Hi Jana, we have a shot at the axis motors for a firm that builds pick-and-place modules for one of the big electronics makers. They need a 400 W AC servo motor with a holding brake and an encoder, 30,000 a year. Their customer squeezes them in price talks every year and they pass it on, so I want to start at about €90 works cost. Their machines home at start-up, so position needn't survive power-off.

It bolts to the common 60 mm servo flange: four 5.5 mm holes on a 70 mm circle, pilot 50 h7 and 3 mm high, plain shaft 14 h6, 30 mm out. The M5 bolts go in from behind. The motor may reach 155 mm behind the mounting face, and their plugs have room beyond it. The body keeps to the flange's nominal 60 mm square, with 12 mm more on one side for a connector, and under 2 kg. Both cables must unplug. Their drive gives 200 V three-phase, 2.6 A continuous and 8.5 A peak, 24 V for the brake (21.6 V at worst), and 5 V with an RS-485 pair for the encoder. We need 1.27 N m at 3000 rpm all day in a 40 °C room, 3.82 N m peak, 6000 rpm top speed, 17 bits a turn, and rotor inertia under 0.3 kg cm². The shaft sees 245 N sideways, 5 mm from its tip, and 74 N along. The brake must hold rated torque with the power off; it never stops a moving axis. IP55, except where the shaft comes out, which is inside their dry, closed bracket.

We're a small-motor works. Winders are scarce, so nobody can feed coils in by hand, and the clean room has one bench, so keep the work in there short.

**Design reasoning**

**Torque in a 60 mm square**

The torque has to come from a body that is 60 mm over its flats and shares its corners with four M5 heads. So I make the section a cross: 60 over the flats, with lobes 39 wide. An M5 head is 8.5 across and its centre is 5.25 from the lobe's side, which leaves 1 mm, and the recess runs the full length for the key.

Inside that I can bore 54 mm. For the active part I take a rotor of 29.2 mm, a gap of 0.4 and a stack 42 long. Rated torque is then a shear of 1.27 / (2π × 0.0146² × 0.042) = 23 kPa at the rotor's surface, and peak is three times that, within reach of neodymium magnets. A 36 mm rotor on a shorter stack would give the same torque, but at equal shear the inertia of magnets and cores grows with the square of the diameter, by 1.5. They make 0.15 of my 0.27 kg cm² (shaft 0.06, the rest 0.06), so the total would reach 0.35 and miss the limit.

The winding layout decides the length. With four poles and distributed coils, a coil spans about 30 mm and its end turns stand out some 15 mm at each end. Coils round single teeth stay within 5.5 mm. The difference of 19 mm would take my 142 mm to 161, past the limit. So I use twelve teeth and eight poles. A closed ring of teeth would leave the winding needle an opening of 2 mm, so each tooth is its own segment, wound in the open by machine. The ring then closes on a mandrel by tongue and groove. Each segment is 84 laminations of 0.5 mm.

A coil has 64 turns of 0.5 mm wire, and four in series make a phase. With about 0.9 T in the gap, a phase on a 40 mm stack would link 256 × 0.866 × 0.966 turns × 0.000265 Wb = 0.0568 Wb, where 0.966 is the price of turning the magnet rows 7.5° apart. So the motor would give 3/√2 × 4 × 0.0568 = 0.48 N m per amp. That is 1.25 N m at 2.6 A. At 8.5 A the iron begins to saturate; I estimate 3.77 N m. Both fall short, by 0.02 and 0.05 N m, so stack and rotor are 42 mm long. That gives 0.48 × 42/40 = 0.504 N m per amp, or 1.31 N m rated and 3.96 peak. It costs 2 mm of length, 0.01 kg cm², about 3 W of heat and some top speed.

Hot copper loses 3 × 2.6² × 2.36 Ω × 1.45 = 69 W. That heat must get out without a fan, so both ends of the winding are potted and the frame is shrunk on to the stack: 54.09 in 54, over retaining compound. Aluminium outgrows steel by 0.05 at 105 °C and H7 may add 0.03, so 0.01 of the fit is left, and the stator's diameter still needs a tolerance. I estimate 135 °C in the winding and 105 °C at the housing. The body's 0.04 m² then sheds only about 0.04 × 12 × 65 = 31 W to the air. The rest must pass through the flange, so we need their bracket's size to work it out. Wire and resin are class F or better. PET film would be only class B, for 130 °C, so the slot liners and coil separators are of PEN film, which is class F and dearer. The connection board lies in the same heat and is still FR4, usually rated for 130 °C; before release it must become a class F laminate. Connectors and chips are chosen for at least 105 °C.

The rotor has sixteen magnets, 3 mm thick, in two rows turned 7.5° apart. Twelve teeth and eight poles cog every 15°, so half of that cancels the main ripple. At 6000 rpm a 3.5 g magnet pulls outward with 18 N. Eight put 8 × 18 / (2π × 4.2 mm²) = 5.5 MPa in the glass wrap, which bears hundreds. The cores are sintered, so the ribs that space the magnets come free with the pressing.

**Five housings in a row**

One casting from flange to cap would be 108 mm long. Even at 0.75° of draft it loses 1.4 mm a side, out of a wall of 3 over the stator. So the part round the stator is a sawn extrusion, 53 long, with no draft. Flange, middle bracket, brake housing and cap are die-cast A380, short enough for their draft, and machined only where they fit. At 30,000 a year the dies pay back, and the price aim rules out housings machined from bar. Four M3 × 107 bolts run from the brake housing to threads in the flange. The spigots are 53.97 in 54 and carry O-rings; a gasket seals the cap, and its collars limit the squeeze from 1 to 0.8 mm.

**Keeping the code disc still**

The side load acts 30.2 mm ahead of the front bearing's centre, and the bearings are 105.8 apart. The front one takes 245 × 136 / 105.8 = 315 N, the rear one 70 N. The rear one, a 6001, also takes up to 174 N of thrust, 74 of load and 100 of preload. That counts as about 320 N, so it lasts (5100 / 320)³ million turns, or 22,000 hours at 3000 rpm. The front one, a 6202, lasts longer; hot grease may not, so its life at 105 °C must be worked out and a grease chosen. Bending in the 15 mm seat is 22 MPa; tripled for the sharp shoulder it is 66, against some 250 that C45 bears in fatigue.

The rear bearing locates the rotor because the encoder sits behind it. The front one floats, pushed rearward by a wave washer with 100 N. A forward pull of 74 N therefore can't lift the rotor off its stop, and heat growth goes to the front. The brake could sit behind the rear bearing, where it is easier to reach, but its 26 mm would put the code disc 42 mm beyond that bearing's centre instead of 16, with more run-out. So the brake goes between motor and bearing.

A magnetic encoder would be cheaper, but it would sit 25 mm behind a brake coil whose field comes and goes. I take a glass disc with 512 lines, interpolated 256 times: 131,072 counts, or 17 bits. As the machine homes, there is no battery. A die-cast cup, closed by the board, keeps dust and the phase leads' noise out. Only the hub with its shim, the disc and the board are fitted in the clean room. The disc is centred within 0.005 while the shaft turns; at the 12.5 mm track that still means an error of 0.02° once a turn, about eight counts. The 17 bits are resolution, not accuracy.

**A brake that only holds**

Six springs of 22.8 N clamp a friction disc on both faces at a mean radius of 18 mm: 2 × 137 × 0.35 × 0.018 = 1.7 N m. Rated torque is held down to a friction of 0.26. Across the open gap of 0.2 mm the coil must beat those 137 N; I estimate 185 N hot at 21.6 V. The magnet body is sintered, since turning that deep ring slot 30,000 times is money lost.

The disc slides on a square hub with 0.08 play. That is 0.04 / 6 mm each way, 0.8° in all and about 1° with tolerances: the price of a disc that runs free. The coil has little pull to spare, and it falls with about the square of the gap, so the gap may only grow to 0.2 × √(185 / 137) = 0.23; soon after that a hot coil fails to free it. That allows 0.03 mm of wear, acceptable only because this brake never stops a moving axis. Disc and armature can vary in thickness by more than that, so both are measured, and each brake gets three equal spacers from lengths in steps of 0.01 mm, the longest that keep its gap within 0.2.

**Leads and order of building**

The phase leads leave a ring board on the coil ends, pass a slot in the bracket and a channel in the brake's rim, and go through a grommet that stops brake dust. All six power leads then run in a trough round the rear bearing and up to the receptacle. The run is their slack: the contacts snap in above the cap and can be freed again, so the cap comes off without cutting a lead. The encoder's socket is sunk in the rear face.

The stator goes on the flange, then the bracket. The rotor enters from the front between centres, and the bracket's web, 0.2 round the shaft, keeps it off the stator. The brake hub is pressed on from behind. The brake housing follows with the brake unpowered, so that its disc stays centred for the hub. Then come the through bolts, rear bearing, encoder base, front washer and cover, encoder, cap and receptacle.

**Against the request**

- Flange, pilot and shaft: met, to the given sizes. M5 access: met, 1 mm beside the heads.
- Length: met, 142.1 of 155 mm to the rear screw heads. Section: met, 60 mm nominal before 0.03 of paint a side, with the receptacle 10 of the 12 mm proud. That leaves its plug 2 mm, too little for a cable: we must ask for room above, or turn the receptacle rearward.
- Mass: met at 1.8 of 2 kg (stator 0.52, rotor 0.33, brake 0.30, housings 0.40, the rest 0.22, rounded up).
- Inertia: met by calculation, 0.27 of 0.3 kg cm².
- 1.27 N m all day at 40 °C and 3.82 N m peak: to be tested, with 1.31 and 3.96 N m by calculation. Both margins are 3 to 4%. At rated load that is 0.04 N m, of which 10 W of drag in iron and bearings would take 10 / 314 = 0.03, so the torque must be measured at the shaft. The housing reaches 105 °C, so a label on the rear face, above the encoder's socket, warns the hand that reaches for the plugs. The model's connection board is still FR4, not class F.
- 6000 rpm: missed by a cold motor unless their drive weakens the field; to be tested on that drive. At 42 mm of stack the back voltage is 0.504 / √3 × 628 = 183 V of the 200 when hot, so little torque is left there. Cold magnets are a tenth stronger, which makes it 201 V. If the drive can't weaken the field, the coils need fewer turns and more than 2.6 A, so they must tell us first.
- 17 bits as resolution, 5 V and RS-485: to be tested on their drive, whose protocol we still need. The board carries the interpolator, regulator and RS-485 driver; its tracks and small passive parts aren't drawn.
- 245 N and 74 N: met, with 22,000 hours in the rear bearing; grease life is open.
- Holding rated torque: 1.7 N m by calculation, but the model's lining is just bakelite; a grade with 0.35 assured must be named. Release at 21.6 V: to be tested.
- IP55: to be tested, with both plugs on. The shaft has only a 0.5 mm gap, as agreed.
- Two unplugging cables: both sockets are there, but the power plug isn't in the model yet and must be designed. No coils fed by hand: met, as machines wind the segments. Short clean-room work: few pieces to fit there, but the time is to be tested.
- €90 at 30,000 a year: not costed; the parts must be priced before release. The extruded frame, die-cast housings, sintered iron parts, machine-wound segments and battery-free encoder serve it.

design.py (build123d, millimetres) builds the pieces and their assembly, and ends with product, the parts list, where each made piece names the folder of its shop programs. Its other words: bodies: what moves as one, the first standing still; joins: how the copies of a body hold; joints: a tree, each at 0 in the pose drawn; after: joints that move first; flexible: thin and springy; stops: copies that meet at the end of a range; springs: their two ends; cables: drawn only; order: each copy with the way it comes from, and how far; show: about six seconds of the product at work; stands: false if it is held, hung or bolted down; mounted: what a wall, door or bench holds; in_place: wound, tied or threaded where it sits; carries: the load of its use; yearly: how many are made in a year; spec: the ratings, loads, sizes and flows of such a product; drives: what moves each axis; tolerances: datums, sizes and fits that matter, by piece. Part 1 of 3:

FILE: design.py
"""400 W AC servo motor: 60 mm flange, 24 V holding brake, 17-bit optical encoder."""
import functools
import math

from build123d import *


# Motor coordinates: Z runs rearward along the shaft from the mounting face, Y is up, X is to the right as seen from behind.
# A name that ends in _AT is such a Z; angles count from X toward Y.

# ---- Outside
FLANGE, FLANGE_R, FLANGE_T, FLANGE_EDGE_R, FLANGE_PARTING = 60, 5, 6, 1, 1
MOUNT_PCD, MOUNT_HOLE, MOUNT_CHAMFER = 70, 5.5, 0.2  # the common 60 mm servo flange: M5 bolts on a 70 circle
PILOT_D, PILOT_H, RECESS_D = 50, 3, 47.6  # that flange's pilot, 50 h7
LOBE_W, LOBE_R, NECK_R, CORNER_R = 39, 1.5, 2.5, 5
FRAME_AT, BRACKET_AT, BRACKET_PARTING_AT, HOUSING_AT, GASKET_AT, RELIEF_AT, END_AT = 9.5, 62.5, 71.5, 77, 117.5, 132.5, 140.5
SEAM_STEP = 0.15  # the bracket's rear half stands this much inside its front half at the parting line
NOTCH_W, NOTCH_L, NOTCH_BOSS_R = 6.5, 3.5, 2.8
FRAME_L, BRACKET_L, HOUSING_L = BRACKET_AT - FRAME_AT, HOUSING_AT - BRACKET_AT, GASKET_AT - HOUSING_AT

# ---- Casting, fits and threads
STOCK, DRAFT, CORE_DRAFT, LONG_DRAFT, CAST_R, FLOOR_R, EDGE = 0.5, 1.5, 3, 0.75, 1.5, 0.8, 0.3
BORE_DRAFT, CUP_DRAFT, ROOM_DRAFT, MOULD_DRAFT = 1.8, 2.7, 2.2, 0.8
PRESS, BEARING_FIT, SHRINK, SLIP = 0.03, 0.005, 0.09, 0.02  # interference of pressed seats, k5 bearing seats and the stator; play of a slip fit
PITCH = {2: 0.4, 2.5: 0.45, 3: 0.5}
CLEAR = {2: 2.3, 2.5: 2.8, 3: 3.4}
SOCKET_HEADS = {2: (3.8, 1.5), 2.5: (4.5, 2), 3: (5.5, 2.5)}  # ISO 4762: head and key
SOCKET_DEPTH, TIP_CHAMFER = 0.55, 0.12  # times the thread's diameter
DRILL_POINT = 140

# ---- Housing joints
BORE_D, EXTRUDED_ID, SPIGOT_D, SPIGOT_L, SPIGOT_ID = 54, 53, 53.97, 3, 50.6
SPIGOT_MOUTH = 0.7  # chamfer inside the bracket's rear spigot: it clears the brake plate, wherever that sits on its screws
GROOVE_D, GROOVE_W, GROOVE_FROM = 52.4, 1.4, 0.6
SEAL_D, SEAL_CORD = 52, 1
BOLT_X, BOLT_Y, BOLT_L, BOLT_ROLLED, BOLT_SINK, BOLT_THREAD, COUNTERBORE = 15, 25.8, 107, 12, 6, 5.8, 5.8
FLANGE_BOSS_L, FLANGE_WAIST_AT, FLANGE_POCKET, FLANGE_POCKET_FLOOR, FLANGE_RIB = 11, 5.5, (40.4, 49.8), 2.5, 6
WEB_AT, WEB_T, WEB_SLOT, WEB_SLOT_SPAN = 72, 2.5, (40, 49.2), 56
WEB_HOLE = 15.9  # 0.2 round the shaft: it keeps the rotor off the stator until the rear bearing is in
WALL_AT, WALL_T, HOUSING_ID, TROUGH, BASE_BOSS, WINDOW, WINDOW_SPAN = 105.5, 3.5, 53, (32.4, 51.4), 6, (33.2, 50.6), 32
BRAKE_SEAT_D, CORE_PIN, TAP_LEAD = 50.6, 3.6, 2.6
LEAD_ANGLE, LEAD_R, LEAD_SPACING = 230, 23.4, 2.6  # a third of a turn from the receptacle, so that the leads have slack
POWER_WIRE, SIGNAL_WIRE = 1.2, 0.7  # 0.34 mm2 for 600 V, and 0.08 mm2; fluoropolymer insulation
GROMMET_SQUEEZE, GROMMET_RIM, GROMMET_FLOOR = 0.1, 0.8, 1.4
EARTH_ANGLE, EARTH_R, EARTH_AT, EARTH_BOSS, EARTH_THREAD = 335, 21, 113, 6.5, 5.2
LUG_D, LUG_T, LUG_REACH, LUG_BARREL = 5.5, 0.7, (3.6, 7), 2.4
EARTH_WASHER = (3.2, 6, 0.4)  # DIN 6798 A; its teeth are left out

# ---- Front cover
COVER_D, COVER_T, COVER_HOLE, COVER_RISE, COVER_STEP = 47, 0.6, 16, 2, 0.4
COVER_WALL, COVER_RAMP, COVER_BEND = (17.85, 18.2), (14.6, 15.4), 0.7
COVER_PCD, COVER_SCREW_L, COVER_THREAD = 42.5, 5, 5

# ---- Shaft and bearings
SHAFT_D, SHAFT_OUT, SHAFT_CHAMFER, STEP_AT, CENTRE_D = 14, 30, 0.6, -3.7, 2.6  # IEC 60072 shaft end, 14 h6 x 30
CENTRE_PILOT, CENTRE_DEPTH = 1.6, 3.5
FRONT_BEARING, REAR_BEARING = (15, 35, 11, 21.4), (12, 28, 8, 17.1)  # 6202 shielded and 6001 sealed, C3: bore, outside, width, inner ring
# The rear bearing locates the rotor, close to brake and encoder. The front one floats, and the wave washer in the cover's cup pushes it
# rearward with 100 N, more than the rated thrust; that force passes from shoulder to shoulder into the encoder base
WAVE_ID, WAVE_OD, WAVE_T, WAVE_GAP, WAVE_SQUEEZE, WAVES = 28, 34.4, 0.5, 1.2, 0.2, 3
SHIM_ID, SHIM_OD, SHIM_T = 30, 34.8, 0.5  # picked by thickness to set the wave washer's gap
FRONT_BEARING_AT, REAR_BEARING_AT = WAVE_GAP + SHIM_T - COVER_RISE, 107
COLLAR_AT, REAR_SEAT = FRONT_BEARING_AT + FRONT_BEARING[2], REAR_BEARING[1] + SLIP  # the outer ring is bonded in, so that it can't wander when hot
COLLAR_D, CORE_SEAT, NECK_D, HUB_SEAT, TAIL_D, STUB_D = 18, 16, 15.5, 14, 13.8, 8
STUB_AT, SHAFT_END_AT, STUB_THREAD, TAIL_CENTRE_D = 116, 122.5, 5.5, 3.6

# ---- Stator: 12 teeth, 4 coils a phase in star; 0.55 N m/A cold, 1.31 N m at 2.6 A and 3.96 N m at 8.5 A hot
TEETH, STACK_AT, STACK_L, LAMINATION_T = 12, 17, 42, 0.5  # stacked to length within half a lamination, so that it ends short of the bracket's spigot
TURNS, WIRE_D, COIL_OHMS = 64, 0.5, 0.59
STATOR_D, STATOR_ID, TOOTH_W, SHOE_W, SHOE_X, YOKE_X = BORE_D + SHRINK, 30, 4.4, 5.8, 15.9, 23.7
TONGUE_R, TONGUE_PCD, TONGUE_PLAY, BACK_GROOVE_R, PUNCH_R = 0.5, 51.6, 0.02, 0.8, 0.25
LINER_T, LINER_R, LINER_PLAY, LINER_OVER, LINER_TIPS = 0.2, 0.2, 0.02, 0.7, (4.05, 6.1)
SADDLE_T, SADDLE_R, CHEEK_T, CHEEK_H, CHEEK_W = 1.5, 0.55, 0.8, 5.5, (7.5, 6.5)
COIL_X, COIL_INNER_W, COIL_BEND, COIL_GAP = (16.2, 23.4), 4.9, 0.8, 0.29
COIL_END_D, COIL_END_X, COIL_END_Y, COIL_END_PROUD = 0.9, 22.2, 3.6, 0.8  # the wire's ends are doubled back and tinned
SEPARATOR_T, SEPARATOR_W, SEPARATOR_L, SEPARATOR_R = 0.25, 7.6, 41.6, 20.45
RESIN_ID, RESIN_OD, RESIN_COVER = 30.4, 49.5, 1.8  # the cover insulates the connection board's joints from the earthed bracket
RING_BOARD_ID, RING_BOARD_OD, RING_BOARD_T, COIL_END_HOLE, TERMINAL_HOLE = 31, 49.2, 1.6, 1.1, 1.1
LAMINATIONS, STACK_MID = round(STACK_L / LAMINATION_T), STACK_AT + STACK_L / 2
RING_BOARD_AT, LINER_L = STACK_AT + STACK_L + CHEEK_H, STACK_L + 2 * LINER_OVER
JOINTS_H = CHEEK_H + RING_BOARD_T  # from the stack's end to the board's soldered face
TOOTH_ANGLES = [LEAD_ANGLE + 360 / TEETH * (k - 1) for k in range(TEETH)]
HALF_PITCH = math.radians(180 / TEETH)

# ---- Rotor: 8 poles in two skewed rows
POLES, SKEW, CORE_D, CORE_RIB_W, CORE_RIB_H = 8, 7.5, 22.8, 0.6, 0.4
MAGNET_T, MAGNET_EDGE, MAGNET_SPAN, WRAP_T = 3, 1.2, 41.5, 0.2
BALANCE_D, BALANCE_T, BALANCE_BORE = 27, 2.5, CORE_SEAT - 0.02  # brass grows faster than the shaft, so its fit is tighter
ROW_L = STACK_L / 2

# ---- Brake: 6 x 22.8 N on two faces at 18 mm hold 1.7 N m at the lining's least friction of 0.35, and 1.27 N m down to 0.26
# Hot and at 21.6 V the coil pulls 185 N across the gap
BRAKE_D, BRAKE_BORE, BRAKE_L, BRAKE_GAP, BRAKE_PILOT, BRAKE_PILOT_L = 50, 15, 17.5, 0.2, 27.9, 0.9
BRAKE_SLOT, BRAKE_SLOT_DEPTH, BRAKE_LEAD_HOLE, BRAKE_LEAD_R = (26.6, 38.2), 14, 1.5, 18.2
POTTING, BRAKE_COIL_L = 0.4, 13.5
BRAKE_PCD, BRAKE_MOUNT_ANGLE, SPACER_PCD, SPACER_ANGLE, BRAKE_THREAD = 43.4, 60, 44.6, 30, 5.3  # the spacers stand 0.6 clear of the disc's rim
CHANNEL_W, CHANNEL_FLOOR, BRAKE_CORNER_R = 10, 22.6, 1
SPRINGS, SPRING_PCD, SPRING_D, SPRING_WIRE, SPRING_COILS, SPRING_FREE, SPRING_POCKET, SPRING_DEPTH = 6, 20.8, 3.6, 0.6, 12, 16.8, 3.8, 11
ARMATURE_T, DISC_D, DISC_T, DISC_BAND_ID, DISC_RELIEF, PLATE_T, PLATE_ID = 2.8, 39, 3, 33, 0.3, 2.4, 29.6
DISC_BOSS_D, DISC_BOSS_L = 28, 3.2  # it passes through the plate, and takes the hub's torque over 4 mm
SPACER_D, GUIDE_W = 4.4, 4.5
HUB_AF, HUB_R, HUB_L, HUB_AT, HUB_PLAY = 18, 3, 7, 77.2, 0.08  # the braked shaft has 1 degree of backlash
HUB_LEAD_IN, HUB_LAND, HUB_LEAD_ANGLE, SQUARE_R = 0.6, 0.15, 40, 2.5  # the disc's corners are sharper than the hub's, so that only the flats bear
SQUARE_AF, POLE_FACE_AT = HUB_AF + HUB_PLAY, WALL_AT - BRAKE_L
ARMATURE_AT = POLE_FACE_AT - BRAKE_GAP - ARMATURE_T
DISC_AT = ARMATURE_AT - DISC_T
PLATE_AT, SPACER_L, SPRING_L = DISC_AT - PLATE_T, POLE_FACE_AT - DISC_AT, SPRING_DEPTH + BRAKE_GAP

# ---- Encoder: a metal cup, shut by the board, screens the optics and keeps dust off them
BASE_D, BASE_FLANGE_T, BASE_T, BASE_HOLE, BASE_SPIGOT, BASE_RECESS, BASE_PCD, BASE_ANGLE = 48, 2, 3, 15, 28, 23.5, 33.6, 20
BASE_SPIGOT_L = GASKET_AT - (REAR_BEARING_AT + REAR_BEARING[2])
BASE_THREAD, BASE_SCREW_L = 6, 8
CUP_D, CUP_ID, CUP_H, POST_D, POST_PCD, POST_ANGLE, POST_THREAD, BOARD_SCREW_L = 43.6, 40, 12.2, 4.6, 37.2, 60, 5.2, 6
DOWEL_D, DOWEL_L, DOWEL_SINK, DOWEL_DEPTH, DOWEL_ANGLES = 2, 6, 4, 5, (120, 330)  # m6 dowels
EXIT_ANGLE, EXIT_SPAN = 111, 36  # the notch in the flange, where the leads rise to the receptacle
RING_AT, RING_D, RING_FLOOR, RING_HOLE, RING_WALL, RING_SLEEVE, RING_SLIP = GASKET_AT + BASE_T, 26, 1.2, 12.6, 1.2, (2.4, 3.9), 0.1
PEG_D, PEG_L, PEG_HOLE, PEG_DEPTH, RING_PEG_XY = 1.4, 1.2, 1.6, 1.8, (-11.5, 0)
TRACK_R, LAMP_D, LAMP_H, LAMP_CRADLE_H, LAMP_LEAD_R, LAMP_PITCH, LAMP_WIRE = 12.5, 4, 3.8, 2.4, 18, 2.54, 0.45
CODE_HUB_D, CODE_HUB_FLANGE, CODE_HUB_PILOT, CODE_HUB_GRIP, CODE_HUB_WEB = 12, 17, 9, 5, 1.5
HUB_SHIM_ID, HUB_SHIM_OD, HUB_SHIM_T = 3, 6, 0.5  # DIN 988, picked by thickness to set the gap between disc and mask
CODE_DISC_D, CODE_DISC_T, MASK_GAP, MASK_T, MASK_W, DETECTOR_W, DETECTOR_T = 30, 1, 0.3, 0.5, 4.6, 5, 1
CODE_DISC_BORE = CODE_HUB_PILOT + 0.2  # room to centre its tracks on the running shaft, within 0.005
BOARD_D, BOARD_T, BOARD_HOLE, BOARD_DOWEL_HOLE, LAMP_HOLE = 43, 1.6, 2.4, 2.1, 0.8
BOARD_AT = GASKET_AT + CUP_H
CODE_DISC_AT = BOARD_AT - DETECTOR_T - MASK_T - MASK_GAP - CODE_DISC_T
CODE_HUB_AT = SHAFT_END_AT + HUB_SHIM_T - CODE_HUB_GRIP
CODE_HUB_SEAT = CODE_DISC_AT - CODE_HUB_AT
CODE_HUB_L = CODE_HUB_SEAT + CODE_DISC_T + 0.3
PLUG_XY, PLUG_PITCH, HEADER, PLUG = (-1, 14.8), 1.5, (11.3, 6.1, 2), (9.8, 1.6, 1.8)  # Molex Pico-Lock, 5 way, side entry; PLUG is what stands out of the header
INTERPOLATOR, LINE_DRIVER, REGULATOR = (5, 0.9), (3, 0.9), (2, 0.8)  # width and height of the chips on the board's rear; small passive parts are left out
INTERPOLATOR_XY, LINE_DRIVER_XY, REGULATOR_XY = (-10, 0), (-10, -7), (-10, 6)

# ---- Cap and receptacles
GASKET_GAP, GASKET_T, CAP_INSET, CAP_DRAFT, CAP_EDGE_R, RELIEF_R = 0.8, 1, 0.5, 1, 0.8, 4
GASKET_ID, GASKET_WEB = 51.4, 3.1
CAP_AT = GASKET_AT + GASKET_GAP
CAP_L = END_AT - CAP_AT
CAP_WALL, CAP_ID, CAP_POCKET_W, CAP_COLLAR, COLLAR_SINK, CAP_SCREW_L, CAP_THREAD = 2.2, 52.4, 20, 5.3, 0.8, 20, 5.8
COLLAR_L = GASKET_GAP + COLLAR_SINK
POWER_X, POWER_AT, POWER_Y = -8.3, 128.5, 29
POWER_BASE, POWER_BASE_R, SHROUD, SHROUD_R, SHROUD_H, SHROUD_WALL = (19.6, 15, 4.4), 2, (11.2, 10), 1.2, 11, 0.8
KEY_CUT = 2  # one rear corner of the shroud is cut off, so that the plug enters one way only
TOWER, TOWER_XY, TOWER_H, TOWER_HOLE, TOWER_HOLE_XY = (3.6, 7), (6.7, 1.7), 10.3, 1.6, (6.9, 3.4)
POWER_SCREW_XY, POWER_THREAD, POWER_PAD = (7.6, -5), 4.2, (5.6, 14.8, 7.5)
POWER_SEAT = (POWER_BASE[0] + 0.4, POWER_BASE[1] + 0.4, POWER_BASE_R + 0.2)  # milled flat on the drafted top
POWER_HOLE, POWER_HOLE_DEPTH, POWER_SPIGOT, POWER_SPIGOT_L, POWER_SEAL, POWER_GROOVE_D = 11, 8, 10.8, 2.6, 11, 13.5
POWER_CORE, POWER_CORE_XY, POWER_PEG_XY = (1.6, 3, 3), (7.8, 4.8), (-7.8, -4.8)  # the peg lets it on the cap one way only
# Each phase pin stands in a cell of its own, and earth and brake share a slot. The plug has three tubes of 2.6 and a bar, which can't enter the cells.
# A phase keeps 3.5 through air and 6.5 along the plastic from every other contact, and 3.2 from the cap
CONTACT_PITCH, CELL_D, MOUTH_DEPTH, CELL_FLOOR, CONTACT_SEAT = (3.3, 3.8), 2.8, 2, 4.2, 3.2
CONTACT_PLAY, PIN_D, PIN_L, BARREL_D, BARREL_L, BARREL_HOLE = 0.15, 1, 4.8, 1.6, 3.2, 1.2  # size 20 pin contacts
LANCE, LANCE_L, LANCE_W = 0.35, 1, 0.5  # two spring lances click in over the cell's floor, and a tube tool frees them
SIGNAL_Y, SIGNAL_FLANGE, SIGNAL_BODY, SIGNAL_SCREWS, SIGNAL_PAD_T = -12, (23, 10, 1.5), (12, 6.4, 5.5), 17.6, 3.2
SIGNAL_SCREW_L, SIGNAL_THREAD, SIGNAL_BOSS, SIGNAL_BOSS_L = 4, 3.1, 4.2, 1.8
LABEL_W, LABEL_T, LABEL_XY = 20, 0.2, (0, 9)  # on the flat rear face, where it adds nothing to the 60 mm section

DOWN, UP = (Align.CENTER, Align.CENTER, Align.MAX), (Align.CENTER, Align.CENTER, Align.MIN)


def polar(r, angle):
    return r * math.cos(math.radians(angle)), r * math.sin(math.radians(angle))


def circle_of(pcd, count, start):
    return [polar(pcd / 2, start + 360 * k / count) for k in range(count)]


def pinwheel(x, y):
    return [(x, y), (-y, x), (-x, -y), (y, -x)]


def lean(height, angle):
    return height * math.tan(math.radians(angle))


MOUNT_HOLES = circle_of(MOUNT_PCD, 4, 45)
BOLTS, CAP_SCREWS = pinwheel(-BOLT_X, BOLT_Y), pinwheel(BOLT_X, BOLT_Y)
COVER_SCREWS = circle_of(COVER_PCD, 3, 90)
BRAKE_MOUNTS, SPACERS, SPRING_SEATS = circle_of(BRAKE_PCD, 3, BRAKE_MOUNT_ANGLE), circle_of(SPACER_PCD, 3, SPACER_ANGLE), circle_of(SPRING_PCD, SPRINGS, 0)
BASE_SCREWS, POSTS, DOWELS = circle_of(BASE_PCD, 3, BASE_ANGLE), circle_of(POST_PCD, 3, POST_ANGLE), [polar(POST_PCD / 2, a) for a in DOWEL_ANGLES]
EARTH_XY, LUG_ANGLE = polar(EARTH_R, EARTH_ANGLE), EARTH_ANGLE + 90
PHASE_ANGLES = [LEAD_ANGLE + k * math.degrees(LEAD_SPACING / LEAD_R) for k in (-1, 0, 1)]
BRAKE_LEAD_ANGLES = [LEAD_ANGLE + k * math.degrees(LEAD_SPACING / BRAKE_LEAD_R) for k in (-0.5, 0.5)]
PHASE_LEADS, BRAKE_LEADS = [polar(LEAD_R, a) for a in PHASE_ANGLES], [polar(BRAKE_LEAD_R, a) for a in BRAKE_LEAD_ANGLES]
POWER_SCREWS = [(s * POWER_SCREW_XY[0], s * POWER_SCREW_XY[1]) for s in (1, -1)]
CONTACTS = [(i * CONTACT_PITCH[0], j * CONTACT_PITCH[1] / 2) for j in (1, -1) for i in (1, 0, -1)]
SIGNAL_HOLES = [(s * SIGNAL_SCREWS / 2, SIGNAL_Y) for s in (1, -1)]
COIL_ENDS = [[polar(math.hypot(COIL_END_X, COIL_END_Y), a + s * math.degrees(math.atan2(COIL_END_Y, COIL_END_X))) for s in (-1, 1)] for a in TOOTH_ANGLES]
TERMINALS = [polar(COIL_END_X, a) for a in TOOTH_ANGLES[:3]]
LAMP_LEADS = [(LAMP_LEAD_R, s * LAMP_PITCH / 2) for s in (1, -1)]
POWER_PLANE = Plane((POWER_X, POWER_Y, POWER_AT - CAP_AT), x_dir=(1, 0, 0), z_dir=(0, 1, 0))  # the receptacle's seat on the cap


# ---------------------------------------------------------------- shared features
def turned(points):
    """The solid that a (radius, z) outline sweeps about Z; a third number rounds that corner."""
    with BuildPart() as solid:
        with BuildSketch(Plane.XZ) as outline:
            Polygon(*[point[:2] for point in points], align=None)
            for r, z, radius in (point for point in points if len(point) == 3):
                fillet(outline.vertices().sort_by_distance((r, z, 0))[0], radius)
        revolve(axis=Axis.Z)
    return solid.part


def drafted(amount, angle, mode=Mode.ADD, end_r=0):
    """Extrudes the last sketch along Z, with walls that lean in by the draft angle and a rounded far end."""
    way = 1 if amount > 0 else -1
    for prism in extrude(amount=amount, mode=Mode.PRIVATE).solids():
        faces = prism.faces().sort_by(Axis.Z)[::way]
        tapered = prism.draft(faces[1:-1], Plane(faces[0].center(), z_dir=(0, 0, way)), angle)
        add(tapered.fillet(end_r, tapered.faces().sort_by(Axis.Z)[::way][-1].edges()) if end_r else tapered, mode=mode)


def sleeve(bore, outside, length, edge):
    """A ring with all four edges chamfered."""
    a, b = bore / 2, outside / 2
    return turned([(a + edge, 0), (b - edge, 0), (b, edge), (b, length - edge), (b - edge, length), (a + edge, length), (a, length - edge), (a, edge)])


def drilled_depth(d, thread):
    """Depth of the tap drill's full diameter under a blind thread."""
    return thread + 2 * PITCH[d]


def point_length(d):
    return lean(d / 2, 90 - DRILL_POINT / 2)


def blind_hole(d, depth):
    """A drilled hole that goes down from z = 0."""
    return turned([(0, 0), (d / 2, 0), (d / 2, -depth), (0, -depth - point_length(d))])


@functools.cache
def tapped(d, thread):
    """A blind tapped hole that goes down from z = 0."""
    core, depth = d - PITCH[d], drilled_depth(d, thread)
    return turned([(0, 0), (d / 2, 0), (d / 2, -thread), (core / 2, -thread), (core / 2, -depth), (0, -depth - point_length(core))])


def body_outline(inset=0.0, edge_r=LOBE_R):
    """The cross-shaped section; its corner recesses clear the mounting bolts."""
    with BuildSketch() as outline:
        Rectangle(FLANGE - 2 * inset, LOBE_W - 2 * inset)
        Rectangle(LOBE_W - 2 * inset, FLANGE - 2 * inset)
        corners = outline.vertices().group_by(SortBy.DISTANCE)
        fillet(corners[0], CORNER_R + inset)
        fillet(outline.vertices().group_by(SortBy.DISTANCE)[-1], edge_r - inset)
    return outline.sketch


def sector(diameters, middle, span, radius):
    """A curved slot with round corners."""
    with BuildSketch() as slot:
        Circle(diameters[1] / 2)
        Circle(diameters[0] / 2, mode=Mode.SUBTRACT)
        Polygon((0, 0), *[polar(diameters[1], middle + span * k / 2) for k in (-1, 0, 1)], align=None, mode=Mode.INTERSECT)
        fillet(slot.vertices(), radius)
    return slot.sketch


def cast_boss(d, face, length):
    """A round boss with its stock, draft and root radius, on the cast face at z = face."""
    r, way = d / 2 + STOCK, math.copysign(1, length)
    return turned([(0, face - way), (r + 2 * STOCK, face - way), (r + 2 * STOCK, face), (r, face, STOCK), (r - lean(abs(length), DRAFT), face + length), (0, face + length)])


def spigot_cut(face, way, inner=SPIGOT_ID / 2):
    """What the lathe takes off round an O-ring spigot that stands on the face at z = face."""
    r, g, far = SPIGOT_D / 2, GROOVE_D / 2, FLANGE
    outline = [(far, 0), (r, 0), (r, GROOVE_FROM), (g, GROOVE_FROM), (g, GROOVE_FROM + GROOVE_W), (r, GROOVE_FROM + GROOVE_W),
               (r, SPIGOT_L - EDGE), (r - EDGE, SPIGOT_L), (inner - 1, SPIGOT_L), (inner - 1, SPIGOT_L + 2), (far, SPIGOT_L + 2)]
    return turned([(x, face + way * z) for x, z in outline])


# ---------------------------------------------------------------- housings
def flange_casting():
    top = FRAME_AT + SPIGOT_L + STOCK
    with BuildPart() as casting:
        for end in (FLANGE_T, -STOCK):
            with BuildSketch(Plane.XY.offset(FLANGE_PARTING)):
                RectangleRounded(FLANGE, FLANGE, FLANGE_R)
            drafted(end - FLANGE_PARTING, DRAFT)
        fillet(casting.faces().sort_by(Axis.Z)[-1].edges(), FLANGE_EDGE_R)
        with BuildSketch(Plane.XY.offset(FLANGE_PARTING)):
            add(body_outline(edge_r=NECK_R))
        drafted(FRAME_AT + STOCK - FLANGE_PARTING, DRAFT)
        add(cast_boss(SPIGOT_D, FRAME_AT + STOCK, SPIGOT_L))
        add(cast_boss(PILOT_D, -STOCK, -PILOT_H))
        recess, seat, inner = RECESS_D / 2 - STOCK, FRONT_BEARING[1] / 2 - STOCK / 2, SPIGOT_ID / 2
        add(turned([(0, -PILOT_H - STOCK), (recess + lean(PILOT_H, CORE_DRAFT), -PILOT_H - STOCK), (recess, -STOCK, FLOOR_R), (seat, -STOCK),
                    (seat - lean(FLANGE_WAIST_AT + STOCK, CORE_DRAFT), FLANGE_WAIST_AT), (seat, FLANGE_BOSS_L), (inner - lean(top - FLANGE_BOSS_L, CORE_DRAFT), FLANGE_BOSS_L),
                    (inner, top), (0, top)]), mode=Mode.SUBTRACT)
        with BuildSketch(Plane.XY.offset(FLANGE_BOSS_L)) as pockets:  # cored between the ribs that take the cover screws
            Circle(FLANGE_POCKET[1] / 2)
            Circle(FLANGE_POCKET[0] / 2, mode=Mode.SUBTRACT)
            with PolarLocations(COVER_PCD / 2, 3, 90):
                Rectangle(2 * FLANGE_RIB, FLANGE_RIB, mode=Mode.SUBTRACT)
            fillet(pockets.vertices(), CAST_R)
        drafted(FLANGE_POCKET_FLOOR - FLANGE_BOSS_L, CORE_DRAFT, Mode.SUBTRACT, FLOOR_R)
        with BuildSketch(Plane.XY.offset(FRAME_AT + STOCK)):  # the corners without a bolt are cored too
            with Locations(*CAP_SCREWS):
                Circle(CORE_PIN / 2)
        drafted(FLANGE_POCKET_FLOOR - FRAME_AT, CORE_DRAFT, Mode.SUBTRACT, FLOOR_R)
        with BuildSketch(Plane.XY.offset(FRAME_AT + STOCK)):  # leads for the tap drill
            with Locations(*BOLTS):
                Circle(TAP_LEAD / 2)
        drafted(-BOLT_THREAD, CORE_DRAFT, Mode.SUBTRACT)
    return casting.part


def make_front_flange():
    pilot, recess, seat, front = PILOT_D / 2, RECESS_D / 2, FRONT_BEARING[1] / 2, -PILOT_H - 2
    with BuildPart() as flange:
        add(flange_casting())
        add(turned([(FLANGE, 0), (pilot, 0), (pilot, EDGE - PILOT_H), (pilot - EDGE, -PILOT_H), (recess, -PILOT_H), (recess, 0), (seat + EDGE, 0), (seat, EDGE),
                    (seat, FLANGE_BOSS_L + STOCK), (0, FLANGE_BOSS_L + STOCK), (0, front), (FLANGE, front)]), mode=Mode.SUBTRACT)
        add(spigot_cut(FRAME_AT, 1), mode=Mode.SUBTRACT)
        hole = MOUNT_HOLE / 2
        with Locations(*MOUNT_HOLES):
            add(turned([(0, 0), (hole + MOUNT_CHAMFER, 0), (hole, MOUNT_CHAMFER), (hole, FLANGE_T + 1), (0, FLANGE_T + 1)]), mode=Mode.SUBTRACT)
        with Locations(*COVER_SCREWS):
            add(tapped(2, COVER_THREAD), rotation=(180, 0, 0), mode=Mode.SUBTRACT)
        with Locations(*[(x, y, FRAME_AT) for x, y in BOLTS]):
            add(tapped(3, BOLT_THREAD), mode=Mode.SUBTRACT)
    return flange.part


def cover_shell(inner, outer):
    """The drawn form between two radii; its cup seats the wave washer."""
    half = COVER_T / 2
    middle = [(0, -half - COVER_RISE - COVER_STEP), (COVER_RAMP[0], -half - COVER_RISE - COVER_STEP), (COVER_RAMP[1], -half - COVER_RISE),
              (COVER_WALL[0], -half - COVER_RISE), (COVER_WALL[1], -half), (outer + 1, -half)]
    with BuildPart() as shell:
        with BuildSketch(Plane.XZ):
            with BuildLine():
                FilletPolyline(*middle, radius=COVER_BEND + half)
                offset(amount=half)
            make_face()
            with Locations((inner, 0)):
                Rectangle(outer - inner, 4 * COVER_RISE, align=(Align.MIN, Align.CENTER), mode=Mode.INTERSECT)
        revolve(axis=Axis.Z)
    return shell.part


def make_front_cover():
    with BuildPart() as cover:
        add(cover_shell(COVER_HOLE / 2, COVER_D / 2))
        with Locations(*COVER_SCREWS):
            Hole(CLEAR[2] / 2)
    return cover.part


def make_stator_frame():
    bore, ledge = BORE_D / 2, (SPIGOT_L + STOCK, STACK_AT - FRAME_AT)
    with BuildPart() as frame:
        with BuildSketch():
            add(body_outline())
            Circle(EXTRUDED_ID / 2, mode=Mode.SUBTRACT)
            with Locations(*BOLTS):
                Circle(CLEAR[3] / 2, mode=Mode.SUBTRACT)
        extrude(amount=FRAME_L)
        for end, stop, edge in ((0, ledge[0], EDGE), (FRAME_L, ledge[1], -EDGE)):  # the stator stops on the ledge between the two bores
            add(turned([(0, end), (bore + EDGE, end), (bore, end + edge), (bore, stop), (0, stop)]), mode=Mode.SUBTRACT)
    return frame.part


def bracket_casting():
    parting, web, inner = BRACKET_PARTING_AT - BRACKET_AT, WEB_AT - BRACKET_AT, SPIGOT_ID / 2
    front, rear, hole = -SPIGOT_L - STOCK, BRACKET_L + SPIGOT_L + STOCK, WEB_HOLE / 2 - STOCK
    with BuildPart() as casting:
        with BuildSketch(Plane.XY.offset(parting)):
            add(body_outline())
        drafted(-parting - STOCK, DRAFT)
        with BuildSketch(Plane.XY.offset(parting)):
            add(body_outline(SEAM_STEP))
        drafted(BRACKET_L + STOCK - parting, DRAFT)
        add(cast_boss(SPIGOT_D, -STOCK, -SPIGOT_L))
        add(cast_boss(SPIGOT_D, BRACKET_L + STOCK, SPIGOT_L))
        add(turned([(0, front), (inner, front), (inner - lean(web - front, CUP_DRAFT), web, FLOOR_R), (hole, web), (hole + lean(WEB_T, 2 * CORE_DRAFT), web + WEB_T),
                    (inner - lean(rear - web - WEB_T, CORE_DRAFT), web + WEB_T, FLOOR_R), (inner, rear), (0, rear)]), mode=Mode.SUBTRACT)
        with BuildSketch(Plane.XY.offset(web + WEB_T + FLOOR_R)):  # way for the phase leads
            add(sector(WEB_SLOT, LEAD_ANGLE, WEB_SLOT_SPAN, CAST_R))
        drafted(-WEB_T - 2 * FLOOR_R, CORE_DRAFT, mode=Mode.SUBTRACT)
        with BuildSketch(Plane.XY.offset(BRACKET_L + STOCK)):  # pry notches round the four bolted corners
            notch = pry_notch()
            with PolarLocations(0, 4):
                add(notch)
        drafted(-NOTCH_L - STOCK, CORE_DRAFT, mode=Mode.SUBTRACT)
    return casting.part


def pry_notch():
    corner = (-LOBE_W / 2, FLANGE / 2)
    with BuildSketch() as notch:
        with Locations(corner):
            Rectangle(2 * NOTCH_W, 2 * NOTCH_W)
        with Locations((-BOLT_X - NOTCH_BOSS_R, BOLT_Y + NOTCH_BOSS_R)):
            RectangleRounded(LOBE_W, LOBE_W, NOTCH_BOSS_R, align=(Align.MIN, Align.MAX), mode=Mode.SUBTRACT)
    return notch.sketch


def make_middle_bracket():
    with BuildPart() as bracket:
        add(bracket_casting())
        add(spigot_cut(0, -1), mode=Mode.SUBTRACT)
        add(spigot_cut(BRACKET_L, 1), mode=Mode.SUBTRACT)
        web, hole = WEB_AT - BRACKET_AT, WEB_HOLE / 2
        add(turned([(0, web), (hole + EDGE, web), (hole, web + EDGE), (hole, BRACKET_L), (0, BRACKET_L)]), mode=Mode.SUBTRACT)
        with Locations((0, 0, BRACKET_L + SPIGOT_L)):
            Cone(SPIGOT_ID / 2 - EDGE, SPIGOT_ID / 2 + SPIGOT_MOUTH, SPIGOT_MOUTH + EDGE, align=DOWN, mode=Mode.SUBTRACT)
        with Locations(*BOLTS):
            Hole(CLEAR[3] / 2)
    return bracket.part


def housing_casting():
    wall, top, inner, seat = WALL_AT - HOUSING_AT, HOUSING_L + STOCK, HOUSING_ID / 2, REAR_BEARING[1] / 2 - STOCK / 2
    with BuildPart() as casting:
        with BuildSketch(Plane.XY.offset(-STOCK)):
            add(body_outline())
        drafted(top + STOCK, LONG_DRAFT)
        add(turned([(0, -STOCK), (inner, -STOCK), (inner - lean(wall, BORE_DRAFT), wall - STOCK, FLOOR_R), (seat - lean(top - wall, CUP_DRAFT), wall - STOCK), (seat, top), (0, top)]), mode=Mode.SUBTRACT)
        with BuildSketch(Plane.XY.offset(top)) as trough:  # the leads lie in it, outside the bosses that carry the encoder
            Circle(TROUGH[1] / 2)
            Circle(TROUGH[0] / 2, mode=Mode.SUBTRACT)
            with Locations(*BASE_SCREWS):
                Circle(BASE_BOSS / 2, mode=Mode.SUBTRACT)
            fillet(trough.vertices().filter_by(lambda v: math.hypot(v.X, v.Y) < BASE_PCD / 2), CAST_R)
        drafted(wall + WALL_T - top, CORE_DRAFT, Mode.SUBTRACT, FLOOR_R / 1.6)
        with BuildSketch(Plane.XY.offset(wall + WALL_T)):  # earth boss
            with Locations(EARTH_XY):
                RectangleRounded(2 * EARTH_BOSS, EARTH_BOSS, CAST_R, rotation=EARTH_ANGLE)
        drafted(EARTH_AT - WALL_AT - WALL_T, CORE_DRAFT)
        with BuildSketch(Plane.XY.offset(wall + WALL_T + FLOOR_R)):  # window for the leads
            add(lead_window(0), rotation=LEAD_ANGLE)
        drafted(-WALL_T - STOCK - FLOOR_R, CORE_DRAFT, mode=Mode.SUBTRACT)
    return casting.part


def make_brake_housing():
    wall, bore, seat, floor = WALL_AT - HOUSING_AT, BORE_D / 2, REAR_SEAT / 2, BRAKE_SEAT_D / 2
    with BuildPart() as housing:
        add(housing_casting())
        add(turned([(FLANGE, 0), (bore + EDGE, 0), (bore, EDGE), (bore, SPIGOT_L + STOCK), (floor, SPIGOT_L + STOCK), (floor, wall), (seat, wall), (seat, HOUSING_L - EDGE), (seat + EDGE, HOUSING_L),
                    (FLANGE, HOUSING_L), (FLANGE, HOUSING_L + 2), (0, HOUSING_L + 2), (0, -2), (FLANGE, -2)]), mode=Mode.SUBTRACT)
        with Locations(*[(x, y, HOUSING_L) for x, y in BOLTS]):
            CounterBoreHole(CLEAR[3] / 2, COUNTERBORE / 2, BOLT_SINK)
        with Locations(*[(x, y, HOUSING_L) for x, y in CAP_SCREWS]):  # masked seats for the cap's collars
            Cylinder(COUNTERBORE / 2, COLLAR_SINK, align=DOWN, mode=Mode.SUBTRACT)
            add(tapped(3, CAP_THREAD), mode=Mode.SUBTRACT)
        with Locations(*[(x, y, HOUSING_L) for x, y in BASE_SCREWS]):
            add(tapped(2.5, BASE_THREAD), mode=Mode.SUBTRACT)
        with Locations(*[(x, y, wall) for x, y in BRAKE_MOUNTS]):
            Hole(CLEAR[3] / 2, WALL_T)
        with Locations((*EARTH_XY, EARTH_AT - HOUSING_AT)):  # masked, so that the lug lies on bare metal
            add(tapped(3, EARTH_THREAD), mode=Mode.SUBTRACT)
    return housing.part


def lead_window(grow):
    return sector((WINDOW[0] - 2 * grow, WINDOW[1] + 2 * grow), 0, WINDOW_SPAN + math.degrees(2 * grow / LEAD_R), CAST_R + grow)


def make_lead_grommet():
    """A cup that stops the housing's window against brake dust; its rim is squeezed all round, and its floor grips the leads and stands on the magnet body."""
    with BuildPart() as grommet:
        with BuildSketch(Plane.XY.offset(WALL_T + FLOOR_R)):
            add(lead_window(GROMMET_SQUEEZE))
        drafted(-WALL_T - FLOOR_R, CORE_DRAFT)
        split(bisect_by=Plane.XY.offset(WALL_T), keep=Keep.BOTTOM)
        with BuildSketch(Plane.XY.offset(WALL_T)):
            add(lead_window(-GROMMET_RIM))
        drafted(GROMMET_FLOOR - WALL_T, DRAFT, Mode.SUBTRACT)
        with Locations(Rotation(0, 0, -LEAD_ANGLE)), Locations(*PHASE_LEADS, *BRAKE_LEADS):
            Hole(POWER_WIRE / 2)
    return grommet.part


def screw_relief(grow=0.0):
    with BuildSketch() as relief:
        with Locations((BOLT_X - RELIEF_R - grow, BOLT_Y - RELIEF_R - grow)):
            RectangleRounded(LOBE_W / 2, LOBE_W / 2, RELIEF_R + grow, align=(Align.MIN, Align.MIN))
    return relief.sketch


def cap_casting():
    relief, inside, reach = RELIEF_AT - CAP_AT, CAP_L - CAP_WALL, FLANGE - 2 * (CAP_INSET + CAP_WALL)
    with BuildPart() as casting:
        with BuildSketch():
            add(body_outline(CAP_INSET, NECK_R))
        drafted(CAP_L, CAP_DRAFT)
        fillet(casting.faces().sort_by(Axis.Z)[-1].edges(), CAP_EDGE_R)
        with BuildSketch(Plane.XY.offset(CAP_L)):
            with PolarLocations(0, 4):
                add(screw_relief())
        drafted(relief - CAP_L, CORE_DRAFT, mode=Mode.SUBTRACT)
        with BuildPart(mode=Mode.SUBTRACT):  # the room for the encoder
            with BuildSketch() as room:
                Circle(CAP_ID / 2)
                RectangleRounded(reach, CAP_POCKET_W, CAST_R + 1)
                RectangleRounded(CAP_POCKET_W, reach, CAST_R + 1)
            drafted(inside, ROOM_DRAFT, end_r=FLOOR_R)
            with BuildSketch(Plane.XY.offset(inside)):
                with PolarLocations(0, 4):
                    add(screw_relief(CAP_WALL))
            drafted(relief - CAP_WALL - inside, CORE_DRAFT, mode=Mode.SUBTRACT)
            with BuildSketch(Plane.XY.offset(inside)):  # pads under the receptacles' screws keep their holes blind
                with Locations((POWER_X + POWER_SCREW_XY[0], FLANGE / 2)):
                    RectangleRounded(*POWER_PAD[:2], CAST_R)
            drafted(-POWER_PAD[2], CORE_DRAFT, mode=Mode.SUBTRACT)
            with BuildSketch(Plane.XY.offset(inside)):
                with Locations((0, SIGNAL_Y)):
                    RectangleRounded(SIGNAL_FLANGE[0] + 2 * CAP_WALL, SIGNAL_FLANGE[1] + 2 * CAP_WALL, 2 * CAST_R)
            drafted(CAP_WALL - SIGNAL_FLANGE[2] - SIGNAL_PAD_T, 2 * CORE_DRAFT, mode=Mode.SUBTRACT)
            with BuildSketch(Plane.XY.offset(CAP_L - SIGNAL_FLANGE[2] - SIGNAL_PAD_T)):
                with Locations(*SIGNAL_HOLES):
                    Circle(SIGNAL_BOSS / 2)
            drafted(-SIGNAL_BOSS_L, CORE_DRAFT, mode=Mode.SUBTRACT)
        with BuildSketch(Plane.XY.offset(CAP_L)):  # recess and window for the encoder receptacle
            with Locations((0, SIGNAL_Y)):
                RectangleRounded(SIGNAL_FLANGE[0] + 1, SIGNAL_FLANGE[1] + 1, CAST_R)
        drafted(-SIGNAL_FLANGE[2], 2 * CORE_DRAFT, mode=Mode.SUBTRACT)
        with BuildSketch(Plane.XY.offset(CAP_L - SIGNAL_FLANGE[2])):
            with Locations((0, SIGNAL_Y)):
                RectangleRounded(SIGNAL_BODY[0] + 1, SIGNAL_BODY[1] + 1, CAST_R)
        drafted(-SIGNAL_PAD_T, 2 * CORE_DRAFT, mode=Mode.SUBTRACT)
        with BuildSketch():  # collars locate the cap, limit the gasket's squeeze and earth the cap
            with Locations(*CAP_SCREWS):
                Circle(CAP_COLLAR / 2)
        drafted(-COLLAR_L - STOCK, CORE_DRAFT)
    return casting.part


def make_encoder_cap():
    with BuildPart() as cap:
        add(cap_casting())
        split(bisect_by=Plane.XY.offset(-COLLAR_L))  # the collars' ends are milled and masked: the screws press bare metal on bare metal
        with Locations(*CAP_SCREWS):
            Hole(CLEAR[3] / 2)
        with Locations(*[(x, y, CAP_L - SIGNAL_FLANGE[2]) for x, y in SIGNAL_HOLES]):
            add(tapped(2, SIGNAL_THREAD), mode=Mode.SUBTRACT)
        with BuildSketch(POWER_PLANE):
            RectangleRounded(*POWER_SEAT)
        extrude(amount=2, mode=Mode.SUBTRACT)
        with Locations(POWER_PLANE):
            Cylinder(POWER_HOLE / 2, POWER_HOLE_DEPTH, align=DOWN, mode=Mode.SUBTRACT)
            with Locations(*POWER_SCREWS):
                add(tapped(2, POWER_THREAD), mode=Mode.SUBTRACT)
            with Locations(POWER_PEG_XY):
                add(blind_hole(PEG_HOLE, PEG_DEPTH), mode=Mode.SUBTRACT)
    return cap.part


def make_cap_gasket():
    clear = CAP_COLLAR / 2
    with BuildPart() as gasket:
        with BuildSketch():
            add(body_outline(CAP_INSET + 0.1, NECK_R))
            Circle(GASKET_ID / 2, mode=Mode.SUBTRACT)
            with Locations(*CAP_SCREWS):  # it passes inside the cap's collars
                Circle(clear + GASKET_WEB)
            add(body_outline(CAP_INSET + 0.1, NECK_R), mode=Mode.INTERSECT)
            notch = screw_relief(clear - RELIEF_R)
            with PolarLocations(0, 4):
                add(notch, mode=Mode.SUBTRACT)
        extrude(amount=GASKET_T)
    return gasket.part


def shroud_outline(inset=0.0):
    with BuildSketch() as outline:
        Rectangle(*SHROUD)
        chamfer(outline.vertices().group_by(Axis.Y)[0].sort_by(Axis.X)[-1], KEY_CUT)
        fillet(outline.vertices(), SHROUD_R)
        if inset:
            offset(amount=-inset)
    return outline.sketch


def make_power_receptacle():
    (length, width, height), cells_top = POWER_BASE, SHROUD_H - MOUTH_DEPTH
    with BuildPart() as body:
        with BuildSketch():
            RectangleRounded(length, width, POWER_BASE_R)
        drafted(height, MOULD_DRAFT)
        with BuildSketch(Plane.XY.offset(height)):
            add(shroud_outline())
        drafted(SHROUD_H - height, MOULD_DRAFT)
        with BuildSketch(Plane.XY.offset(height)):  # two towers take the plug's screws
            with PolarLocations(0, 2), Locations(TOWER_XY):
                RectangleRounded(*TOWER, 0.8)
        drafted(TOWER_H - height, MOULD_DRAFT)
        with BuildSketch(Plane.XY.offset(SHROUD_H)):
            add(shroud_outline(SHROUD_WALL))
        drafted(-MOUTH_DEPTH, MOULD_DRAFT, mode=Mode.SUBTRACT)
        with BuildSketch(Plane.XY.offset(cells_top)):
            with Locations(*CONTACTS[:3]):
                Circle(CELL_D / 2)
            with Locations(CONTACTS[4]):
                SlotCenterToCenter(2 * CONTACT_PITCH[0], CELL_D)
        drafted(CELL_FLOOR - cells_top, MOULD_DRAFT, mode=Mode.SUBTRACT)
        with BuildSketch(Plane.XY.offset(TOWER_H)):
            with PolarLocations(0, 2), Locations(TOWER_HOLE_XY):
                Circle(TOWER_HOLE / 2)
        drafted(-3 * TOWER_HOLE, MOULD_DRAFT, mode=Mode.SUBTRACT)
        with BuildSketch():  # O-ring groove
            Circle(POWER_GROOVE_D / 2)
            Circle(POWER_SPIGOT / 2, mode=Mode.SUBTRACT)
        extrude(amount=0.8 * SEAL_CORD, mode=Mode.SUBTRACT)
        with BuildSketch():  # the spigot sheathes the crimps past the cap's wall
            Circle(POWER_SPIGOT / 2)
        drafted(-POWER_SPIGOT_L, MOULD_DRAFT, end_r=EDGE)
        with Locations(POWER_PEG_XY):
            Cylinder(PEG_D / 2, PEG_L, align=DOWN)
        with Locations(*POWER_SCREWS):
            Hole(CLEAR[2] / 2)
        with Locations(*CONTACTS):
            Hole((PIN_D + CONTACT_PLAY) / 2)
        with BuildSketch(Plane.XY.offset(-POWER_SPIGOT_L)):
            with Locations(*CONTACTS):
                Circle((BARREL_D + CONTACT_PLAY) / 2 + lean(CONTACT_SEAT, MOULD_DRAFT))
        drafted(POWER_SPIGOT_L + CONTACT_SEAT, MOULD_DRAFT, Mode.SUBTRACT)
        with BuildSketch():  # cored under a tower
            with Locations(POWER_CORE_XY):
                RectangleRounded(*POWER_CORE[:2], 0.6)
        drafted(POWER_CORE[2], MOULD_DRAFT, Mode.SUBTRACT)
    return body.part


# ---------------------------------------------------------------- stator
def make_stator_lamination():
    outer, half = STATOR_D / 2, math.degrees(HALF_PITCH)
    with BuildPart() as lamination:
        with BuildSketch() as plan:
            Polygon((0, -SHOE_W / 2), (SHOE_X, -SHOE_W / 2), (SHOE_X, -TOOTH_W / 2), (YOKE_X, -TOOTH_W / 2), (YOKE_X, -lean(YOKE_X, half)), polar(outer + 2, -half),
                    polar(outer + 2, half), (YOKE_X, lean(YOKE_X, half)), (YOKE_X, TOOTH_W / 2), (SHOE_X, TOOTH_W / 2), (SHOE_X, SHOE_W / 2), (0, SHOE_W / 2), align=None)
            Circle(outer, mode=Mode.INTERSECT)
            Circle(STATOR_ID / 2, mode=Mode.SUBTRACT)
            fillet(plan.vertices().filter_by(lambda v: abs(v.Y) < SHOE_W), PUNCH_R)
            with Locations(polar(TONGUE_PCD / 2, half)):  # tongue and groove line the segments up in a ring
                Circle(TONGUE_R)
            with Locations(polar(TONGUE_PCD / 2, -half)):
                Circle(TONGUE_R + TONGUE_PLAY, mode=Mode.SUBTRACT)
            with Locations((outer, 0)):  # the winding machine grips the stack here
                Circle(BACK_GROOVE_R, mode=Mode.SUBTRACT)
        extrude(amount=LAMINATION_T)
    return lamination.part


def make_slot_liner():
    """A folded film that lines one side of the tooth and stands out at both ends of the stack."""
    x0, x1, y, t, (shoe, yoke) = SHOE_X + LINER_PLAY, YOKE_X - LINER_PLAY, TOOTH_W / 2 + LINER_PLAY, LINER_T, LINER_TIPS
    with BuildPart() as liner:
        with BuildSketch() as section:
            Polygon((x0, y), (x1, y), (x1, yoke), (x1 - t, yoke), (x1 - t, y + t), (x0 + t, y + t), (x0 + t, shoe), (x0, shoe), align=None)
            outside, inside = section.vertices().group_by(Axis.Y)[:2]
            fillet(outside, LINER_R + t)
            fillet(inside, LINER_R)
        extrude(amount=LINER_L / 2, both=True)
    return liner.part

def make_tooth_insulator():
    """Caps the end of a tooth; the ends of the two liners hold it in line."""
    with BuildPart() as insulator:
        with BuildSketch(Plane.YZ.offset(SHOE_X - CHEEK_T / 2)) as saddle:
            Trapezoid(TOOTH_W, SADDLE_T, 90 - DRAFT, align=(Align.CENTER, Align.MIN))
            fillet(saddle.vertices().group_by(Axis.Y)[-1], SADDLE_R)
        extrude(amount=YOKE_X - SHOE_X + CHEEK_T)
        for x, width in zip((SHOE_X - CHEEK_T / 2, YOKE_X + CHEEK_T / 2), CHEEK_W):
            with BuildSketch():
                with Locations((x, 0)):
                    Rectangle(CHEEK_T, width)
            drafted(CHEEK_H, MOULD_DRAFT)
    return insulator.part


@functools.cache
def coil_envelope():
    """The outside of a winding: it thickens outward as the slot widens."""
    with BuildPart() as envelope:
        for x in COIL_X:
            build = x * math.tan(HALF_PITCH) - COIL_GAP / 2 / math.cos(HALF_PITCH) - COIL_INNER_W / 2
            with BuildSketch(Plane.YZ.offset(x)):
                RectangleRounded(COIL_INNER_W + 2 * build, STACK_L + 2 * (SADDLE_T + build), COIL_BEND + build)
        loft(ruled=True)
    return envelope.part


def make_coil():
    """The turns are drawn as one solid"""
    with BuildPart() as coil:
        add(coil_envelope())
        with BuildSketch(Plane.YZ):
            RectangleRounded(COIL_INNER_W, STACK_L + 2 * SADDLE_T, COIL_BEND)
        extrude(amount=YOKE_X, mode=Mode.SUBTRACT)
        with Locations(*[(COIL_END_X, s * COIL_END_Y, STACK_L / 2) for s in (1, -1)]):
            Cylinder(COIL_END_D / 2, JOINTS_H + COIL_END_PROUD, align=UP)
    return coil.part


def make_coil_separator():
    with BuildPart() as separator:
        with BuildSketch():
            RectangleRounded(SEPARATOR_L, SEPARATOR_W, 0.5)
        extrude(amount=SEPARATOR_T / 2, both=True)
    return separator.part


def make_winding_resin(coil_ends):
    """The epoxy round the end turns; the rear one also buries the connection board, and lets the phase leads out. What fills the slots between the two is left out"""
    with BuildPart() as tooth:
        with Locations((0, 0, -STACK_L / 2)):
            add(coil_envelope())
        for (x0, x1), width, tip in zip(((STATOR_ID / 2 - 1, COIL_X[0]), (COIL_X[1], STATOR_D / 2)), CHEEK_W, LINER_TIPS):
            with Locations(((x0 + x1) / 2, 0, 0)):
                Box(x1 - x0, width, CHEEK_H, align=UP)
            with Locations(((max(x0, SHOE_X) + min(x1, YOKE_X)) / 2, 0, 0)):
                Box(COIL_X[0] - SHOE_X, 2 * tip, LINER_OVER, align=UP)
        if coil_ends:
            with Locations(*[(COIL_END_X, s * COIL_END_Y, 0) for s in (1, -1)]):
                Cylinder(COIL_END_D / 2, JOINTS_H + COIL_END_PROUD, align=UP)
    with BuildPart() as resin:
        Cylinder(RESIN_OD / 2, CHEEK_H, align=UP)
        if coil_ends:
            Cylinder(RING_BOARD_ID / 2, JOINTS_H, align=UP)
            with BuildSketch(Plane.XY.offset(JOINTS_H)):
                Circle(RING_BOARD_OD / 2)
            drafted(RESIN_COVER, CORE_DRAFT)
            with Locations(Location((0, 0, JOINTS_H), -LEAD_ANGLE)), Locations(*TERMINALS):
                Cylinder(POWER_WIRE / 2, RESIN_COVER, align=UP, mode=Mode.SUBTRACT)
        Hole(RESIN_ID / 2)
        with PolarLocations(0, TEETH):
            add(tooth.part, mode=Mode.SUBTRACT)
    return resin.part


def make_connection_board():
    with BuildPart() as board:
        with BuildSketch():
            Circle(RING_BOARD_OD / 2)
            Circle(RING_BOARD_ID / 2, mode=Mode.SUBTRACT)
            with Locations(*[end for pair in COIL_ENDS for end in pair]):
                Circle(COIL_END_HOLE / 2, mode=Mode.SUBTRACT)
            with Locations(*TERMINALS):
                Circle(TERMINAL_HOLE / 2, mode=Mode.SUBTRACT)
        extrude(amount=RING_BOARD_T)
    return board.part


# ---------------------------------------------------------------- rotor
# Diameter, where it begins and its lead-in chamfer, from the tip to the collar
SHAFT_FRONT = [(SHAFT_D, -SHAFT_OUT, SHAFT_CHAMFER), (FRONT_BEARING[0] + BEARING_FIT, STEP_AT, 0.2), (COLLAR_D, COLLAR_AT, EDGE)]
# The same from the encoder end to the collar
SHAFT_REAR = [(STUB_D - SLIP, SHAFT_END_AT, EDGE), (REAR_BEARING[0] + BEARING_FIT, STUB_AT, 0.5), (TAIL_D, REAR_BEARING_AT, 0.2), (HUB_SEAT + PRESS, HUB_AT + HUB_L + 0.5, EDGE),
              (NECK_D, HUB_AT, 0.2), (CORE_SEAT + PRESS, STACK_AT + STACK_L + BALANCE_T + 0.5, EDGE), (COLLAR_D, STACK_AT - BALANCE_T, EDGE)]


def stepped(steps, way):
    """The (radius, z) outline of shaft steps that rise in the direction way."""
    outline = []
    for k, (d, z, edge) in enumerate(steps):
        below = steps[k - 1][0] / 2 if k else 0
        edge = min(edge, d / 2 - below)
        outline += [(below, z)] * (0 < below < d / 2 - edge - 0.001) + [(d / 2 - edge, z), (d / 2, z + way * edge)]
    return outline


def make_shaft():
    cone = lean((CENTRE_D - CENTRE_PILOT) / 2, 60)
    centre = [(0, CENTRE_DEPTH + point_length(CENTRE_PILOT)), (CENTRE_PILOT / 2, CENTRE_DEPTH), (CENTRE_PILOT / 2, cone), (CENTRE_D / 2, 0)]
    with BuildPart() as shaft:
        add(turned([(r, z - SHAFT_OUT) for r, z in centre] + stepped(SHAFT_FRONT, 1) + stepped(SHAFT_REAR, -1)[::-1] + [(TAIL_CENTRE_D / 2, SHAFT_END_AT), (0, SHAFT_END_AT - lean(TAIL_CENTRE_D / 2, 60))]))
        with Locations((0, 0, SHAFT_END_AT)):
            add(tapped(3, STUB_THREAD), mode=Mode.SUBTRACT)
    return shaft.part


def core_outline():
    with BuildSketch() as outline:
        Circle(CORE_D / 2)
        with PolarLocations(CORE_D / 2, POLES, 180 / POLES):  # ribs space the magnets
            Rectangle(2 * CORE_RIB_H, CORE_RIB_W)
    return outline.sketch


def make_rotor_core():
    with BuildPart() as core:
        extrude(core_outline(), ROW_L)
        Hole(CORE_SEAT / 2)
    return core.part


def make_magnet():
    seat, half = CORE_D / 2 + 0.03, MAGNET_SPAN / 2
    with BuildPart() as magnet:
        with BuildSketch():
            with BuildLine():
                inner = ThreePointArc(polar(seat, -half), (seat, 0), polar(seat, half))
                outer = ThreePointArc(polar(seat + MAGNET_EDGE, -half), (CORE_D / 2 + MAGNET_T, 0), polar(seat + MAGNET_EDGE, half))
                Line(inner @ 0, outer @ 0)
                Line(inner @ 1, outer @ 1)
            make_face()
        extrude(amount=ROW_L, dir=(0, 0, 1))
    return magnet.part


def make_tube(bore, outside, length):
    with BuildPart() as tube:
        Cylinder(outside / 2, length, align=UP)
        Hole(bore / 2)
    return tube.part


def make_balance_ring():
    """Without the balancing holes, which differ from rotor to rotor"""
    with BuildPart() as ring:
        add(sleeve(BALANCE_BORE, BALANCE_D, BALANCE_T, EDGE))
    return ring.part


def make_bearing_rings(bore, outside, width, split):
    with BuildPart() as inner:
        Cylinder(split / 2, width, align=UP)
        Hole(bore / 2)
        chamfer(inner.edges().filter_by(GeomType.CIRCLE).group_by(SortBy.RADIUS)[0], EDGE)
    with BuildPart() as outer:
        Cylinder(outside / 2, width, align=UP)
        chamfer(outer.edges().filter_by(GeomType.CIRCLE), EDGE)
        Hole(split / 2 + 0.1)
    return inner.part, outer.part


def make_wave_washer():
    """Drawn a little higher than its gap; free, it is 2.7 high"""
    rise, steps = (WAVE_GAP + WAVE_SQUEEZE - WAVE_T) / 2, 8
    with BuildPart() as washer:
        for half_wave in range(2 * WAVES):
            for k in range(steps + 1):
                angle = 180 / WAVES * (half_wave + k / steps)
                centre = (*polar((WAVE_ID + WAVE_OD) / 4, angle), rise * math.cos(math.radians(WAVES * angle)))
                with BuildSketch(Plane(centre, x_dir=(*polar(1, angle), 0), z_dir=(*polar(1, angle + 90), 0))):
                    Rectangle((WAVE_OD - WAVE_ID) / 2, WAVE_T)
            loft()
    return washer.part


# ---------------------------------------------------------------- brake
def brake_outline(guides=False):
    """The brake's rim with the channel for the phase leads; the armature also has slots, in which the spacers guide it."""
    with BuildSketch() as outline:
        with Locations(Rotation(0, 0, LEAD_ANGLE)):
            Circle(BRAKE_D / 2)
        with Locations(polar(CHANNEL_FLOOR + CHANNEL_W / 2, LEAD_ANGLE)):
            RectangleRounded(CHANNEL_W, CHANNEL_W, BRAKE_CORNER_R, rotation=LEAD_ANGLE, mode=Mode.SUBTRACT)
        if guides:
            with PolarLocations(SPACER_PCD / 2 + GUIDE_W / 2, 3, SPACER_ANGLE):
                SlotCenterToCenter(GUIDE_W, GUIDE_W, mode=Mode.SUBTRACT)
        fillet(outline.vertices().filter_by(lambda v: math.hypot(v.X, v.Y) > BRAKE_D / 2 - 0.01), BRAKE_CORNER_R / 2)
    return outline.sketch


def magnet_body_compact():
    with BuildPart() as compact:
        extrude(brake_outline(), BRAKE_L)
        Cylinder(BRAKE_PILOT / 2, BRAKE_L + BRAKE_PILOT_L, align=UP)
        Hole(BRAKE_BORE / 2)
        with BuildSketch():
            Circle(BRAKE_SLOT[1] / 2)
            Circle(BRAKE_SLOT[0] / 2, mode=Mode.SUBTRACT)
        extrude(amount=BRAKE_SLOT_DEPTH, mode=Mode.SUBTRACT)
    return compact.part
